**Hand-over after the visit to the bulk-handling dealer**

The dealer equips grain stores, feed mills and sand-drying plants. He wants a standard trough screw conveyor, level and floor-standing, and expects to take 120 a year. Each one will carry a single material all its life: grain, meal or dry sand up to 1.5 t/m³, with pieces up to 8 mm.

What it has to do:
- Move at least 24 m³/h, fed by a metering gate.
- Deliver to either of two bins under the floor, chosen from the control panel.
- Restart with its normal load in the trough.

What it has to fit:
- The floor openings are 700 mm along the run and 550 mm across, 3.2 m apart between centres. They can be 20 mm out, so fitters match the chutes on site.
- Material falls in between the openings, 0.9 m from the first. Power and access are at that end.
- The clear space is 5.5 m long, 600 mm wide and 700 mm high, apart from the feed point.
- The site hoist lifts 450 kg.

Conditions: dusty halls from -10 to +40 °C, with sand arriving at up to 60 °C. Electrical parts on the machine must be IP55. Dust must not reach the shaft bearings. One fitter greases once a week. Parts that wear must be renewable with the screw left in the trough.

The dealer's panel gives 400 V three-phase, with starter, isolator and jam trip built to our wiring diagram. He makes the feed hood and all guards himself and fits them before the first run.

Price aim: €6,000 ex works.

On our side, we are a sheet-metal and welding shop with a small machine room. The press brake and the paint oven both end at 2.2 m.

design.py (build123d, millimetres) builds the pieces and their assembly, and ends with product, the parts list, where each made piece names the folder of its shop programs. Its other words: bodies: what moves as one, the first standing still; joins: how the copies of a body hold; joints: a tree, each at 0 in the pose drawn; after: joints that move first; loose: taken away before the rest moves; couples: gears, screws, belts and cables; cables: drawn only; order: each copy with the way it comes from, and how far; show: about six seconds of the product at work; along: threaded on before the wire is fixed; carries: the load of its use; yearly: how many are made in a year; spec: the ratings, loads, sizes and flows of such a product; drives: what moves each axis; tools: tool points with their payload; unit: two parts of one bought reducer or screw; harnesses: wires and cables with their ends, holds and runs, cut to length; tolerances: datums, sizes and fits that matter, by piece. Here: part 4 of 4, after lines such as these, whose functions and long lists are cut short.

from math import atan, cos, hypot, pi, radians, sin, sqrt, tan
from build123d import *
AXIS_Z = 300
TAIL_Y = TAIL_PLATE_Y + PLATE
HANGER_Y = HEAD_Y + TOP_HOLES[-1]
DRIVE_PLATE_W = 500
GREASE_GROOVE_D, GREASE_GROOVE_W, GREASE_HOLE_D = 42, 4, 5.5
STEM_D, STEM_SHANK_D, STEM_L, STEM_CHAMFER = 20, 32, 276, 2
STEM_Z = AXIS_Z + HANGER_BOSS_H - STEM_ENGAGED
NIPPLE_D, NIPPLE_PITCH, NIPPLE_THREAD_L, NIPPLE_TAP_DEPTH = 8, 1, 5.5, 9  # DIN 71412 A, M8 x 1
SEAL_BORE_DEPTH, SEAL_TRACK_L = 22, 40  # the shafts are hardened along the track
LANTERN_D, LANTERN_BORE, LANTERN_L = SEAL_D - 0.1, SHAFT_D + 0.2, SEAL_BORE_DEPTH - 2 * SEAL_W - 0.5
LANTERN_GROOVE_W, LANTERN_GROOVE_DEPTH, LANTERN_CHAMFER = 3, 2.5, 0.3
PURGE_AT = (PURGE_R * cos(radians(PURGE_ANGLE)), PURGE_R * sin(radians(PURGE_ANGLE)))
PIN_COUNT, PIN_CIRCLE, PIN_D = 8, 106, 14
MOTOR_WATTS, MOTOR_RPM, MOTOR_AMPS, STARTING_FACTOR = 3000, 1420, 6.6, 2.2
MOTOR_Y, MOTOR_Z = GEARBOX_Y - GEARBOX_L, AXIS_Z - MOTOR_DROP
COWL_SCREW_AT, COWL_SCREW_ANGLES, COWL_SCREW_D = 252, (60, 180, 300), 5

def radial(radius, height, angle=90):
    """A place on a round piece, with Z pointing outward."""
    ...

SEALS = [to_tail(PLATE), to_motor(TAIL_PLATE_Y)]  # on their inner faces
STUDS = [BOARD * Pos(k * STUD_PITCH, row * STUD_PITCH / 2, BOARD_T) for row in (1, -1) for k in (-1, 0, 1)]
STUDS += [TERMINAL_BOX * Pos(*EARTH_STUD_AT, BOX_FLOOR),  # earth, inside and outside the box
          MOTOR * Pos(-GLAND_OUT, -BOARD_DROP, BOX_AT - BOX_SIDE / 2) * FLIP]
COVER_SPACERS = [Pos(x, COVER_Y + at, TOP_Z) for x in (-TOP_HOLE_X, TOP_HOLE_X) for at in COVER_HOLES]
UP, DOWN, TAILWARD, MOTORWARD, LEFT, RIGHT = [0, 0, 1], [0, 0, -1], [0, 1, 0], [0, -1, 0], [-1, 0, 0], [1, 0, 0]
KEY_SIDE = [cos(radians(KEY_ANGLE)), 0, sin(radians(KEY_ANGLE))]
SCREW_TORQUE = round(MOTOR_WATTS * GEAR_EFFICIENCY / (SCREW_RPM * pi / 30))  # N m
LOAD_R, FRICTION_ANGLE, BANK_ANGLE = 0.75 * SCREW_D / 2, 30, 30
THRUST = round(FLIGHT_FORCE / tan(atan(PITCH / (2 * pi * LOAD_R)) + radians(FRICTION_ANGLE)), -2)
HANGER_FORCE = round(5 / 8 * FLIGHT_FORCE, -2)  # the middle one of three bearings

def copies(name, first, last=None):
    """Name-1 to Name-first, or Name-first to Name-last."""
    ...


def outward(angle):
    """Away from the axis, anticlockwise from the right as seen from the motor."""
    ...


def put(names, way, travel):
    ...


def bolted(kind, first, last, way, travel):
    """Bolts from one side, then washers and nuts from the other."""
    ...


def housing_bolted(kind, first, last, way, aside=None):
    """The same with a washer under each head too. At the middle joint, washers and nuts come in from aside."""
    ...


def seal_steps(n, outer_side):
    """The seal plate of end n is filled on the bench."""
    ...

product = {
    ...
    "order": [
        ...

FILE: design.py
        # Tail: the seal plate rides on the shaft before the bearing's bolts clamp it, as at the drive end
        seal_steps(2, TAILWARD), put("@seal 2", TAILWARD, 100), put("Flange gasket-3", TAILWARD, 100), put("Tail plate-1", TAILWARD, 100),
        *housing_bolted("Flange", 18, 23, MOTORWARD), put("Foot-2", MOTORWARD, 70), *housing_bolted("Foot", 6, 10, MOTORWARD),
        put(["Bearing housing-2", "Bearing ring-2"], TAILWARD, 70), *bolted("Bearing", 5, 8, MOTORWARD, 75),
        put("Grease nipple-2", UP, 20), put("Seal nipple-2", TAILWARD, 20),
        put("Dog screw-1", KEY_SIDE, 45), put("Dog nut-1", KEY_SIDE, 30), put("Bearing cap-1", TAILWARD, 40),

        # Hanger
        {"group": "hanger cap", "steps": [
            {"put": ["Hanger cap-1"]}, put(["Shell dowel-1", *copies("Cap pin", 2)], UP, 40), put("Hanger shell-2", UP, 40)]},
        {"group": "hanger", "steps": [
            {"put": ["Hanger stem-1"]}, put("Hanger body-1", DOWN, 35), put("Hanger shim-1", UP, 80), put("Hanger shell-1", DOWN, 40)]},
        {"put": ["@hanger cap"], "path": [[0, 0, -32], [85, 0, 0], [0, 0, 350]]},
        put("@hanger", UP, 280), put(copies("Hanger washer", 2), UP, 40), put(copies("Hanger bolt", 2), UP, 40),
        put("Cross bar-1", UP, 70), put(copies("Fitted bolt", 2), UP, 45),
        put(copies("Fitted bolt washer", 2), DOWN, 25), put(copies("Fitted bolt nut", 2), DOWN, 25),
        put("Stem washer-1", UP, 60), put("Stem nut-1", UP, 60), put("Grease nipple-3", UP, 20),

        # Gearmotor
        put(["Coupling pin half-1", *copies("Coupling buffer", PIN_COUNT)], MOTORWARD, 90), put("Hub set screw-1", KEY_SIDE, 70),
        {"group": "gearmotor", "steps": [
            {"put": ["Gearbox case-1", "Gearbox output-1", "Gearbox layshaft-1", "Gearbox input-1"]},
            put("Output key-1", KEY_SIDE, 20), put("Coupling socket half-1", TAILWARD, 90), put("Hub set screw-2", KEY_SIDE, 70),
            put(["Motor case-1", "Motor shaft-1", "Motor fan-1", "Motor cowl-1", "Motor plate-1", "Terminal board-1",
                 *copies("Terminal stud", len(STUDS)), "Star link-1"], MOTORWARD, 80),
            # The motor comes with its protector and its cowl's screws in place
            put("Protector block-1", LEFT, 60),
            *(put(f"Cowl screw-{n}", outward(a), 20) for n, a in enumerate(COWL_SCREW_ANGLES, 1)),
            *({"put": [f"{name}-{n}" for n in pair], "path": [[0, -back, 0], [aside, 0, 0]]}
              for name, back in (("Motor washer", 10), ("Motor bolt", 31)) for pair, aside in (((1, 4), 130), ((2, 3), -130)))]},
        put(copies("Gearbox shim", 2), UP, 320), {"put": ["@gearmotor"], "path": [[0, -40, 0], [0, 0, 320]]},
        put(copies("Gearbox washer", 4), UP, 20), put(copies("Gearbox bolt", 4), UP, 60),
        put(copies("Gearbox washer", 5, 8), DOWN, 25), put(copies("Gearbox nut", 4), DOWN, 25),
        put("Earth bolt-1", DOWN, 30), put("Earth nut-1", UP, 25), put("Earth washer-1", UP, 25),
        put("Cable gland-1", UP, 20), put("Earth washer-2", UP, 25), put("Earth nut-2", UP, 25),
        {"put": copies("Terminal nut", 7), "path": [[-60, 0, 0], [0, 0, 200]]}, {"put": ["Terminal nut-8"], "path": [[0, 12, 0], [0, 0, 220]]},
        put("Terminal gasket-1", LEFT, 20), put("Terminal lid-1", LEFT, 20), put(copies("Lid screw", 4), LEFT, 25),

        # Cover and shipping
        put("Cross bar-2", UP, 30), *housing_bolted("Top", 1, 2, UP),
        put(copies("Bar gasket", 2), UP, 30), put(copies("Cover gasket", 2), UP, 30), put(copies("Cover spacer", len(COVER_SPACERS)), UP, 30),
        put("Cover-1", UP, 80), *housing_bolted("Cover", 1, 6, UP, [-100, 0, 0]), *housing_bolted("Cover", 7, 12, UP, [100, 0, 0]),
        put("Bar plug-1", UP, 20), put("Nameplate-1", MOTORWARD, 20), put(copies("Nameplate rivet", 2), MOTORWARD, 20),
        put("Transport packer-1", UP, 320),
    ],
    "show": [{"move": {"packer": 320}, "seconds": 1}, {"move": {"screw": 1080}, "seconds": 3, "steady": True},
             {"move": {"screw": 360}, "seconds": 2, "steady": True}],
    "spec": {
        "size": [4890, DRIVE_PLATE_W, 630],
        "grams": 400000,
        "volts": 400, "watts": MOTOR_WATTS,
        "loads": [{"joint": "screw", "newton_metres": SCREW_TORQUE}, {"on": "Screw pipe-1", "newtons": THRUST, "way": TAILWARD},
                  {"on": "Hanger body-1", "newtons": HANGER_FORCE, "way": outward(180 + BANK_ANGLE)}],  # feeding toward the drive
        "flows": [{"of": "grease", "in": [0, HANGER_Y, STEM_Z + STEM_L - NIPPLE_TAP_DEPTH],
                   "out": [0, HANGER_Y, AXIS_Z + GREASE_GROOVE_D / 2 + 2], "bore": 4},
                  *({"of": "grease", "in": list((seal * Pos(*PURGE_AT, NIPPLE_TAP_DEPTH)).position),
                     "out": list((seal * radial((LANTERN_BORE + LANTERN_GROOVE_DEPTH) / 2, SEAL_BORE_DEPTH / 2)).position), "bore": 2}
                    for seal in SEALS)],
        "mates": [["Drive plate-1", "UCF 208 frame", [0, 0, AXIS_Z], MOTORWARD],
                  ["Tail plate-1", "UCF 208 frame", [0, TAIL_Y, AXIS_Z], TAILWARD],
                  ["Drive shaft-1", "keyed shaft 38"],
                  ["Gearbox case-1", "IEC 100 B5 input", [0, MOTOR_Y, MOTOR_Z], MOTORWARD]],
    },
}
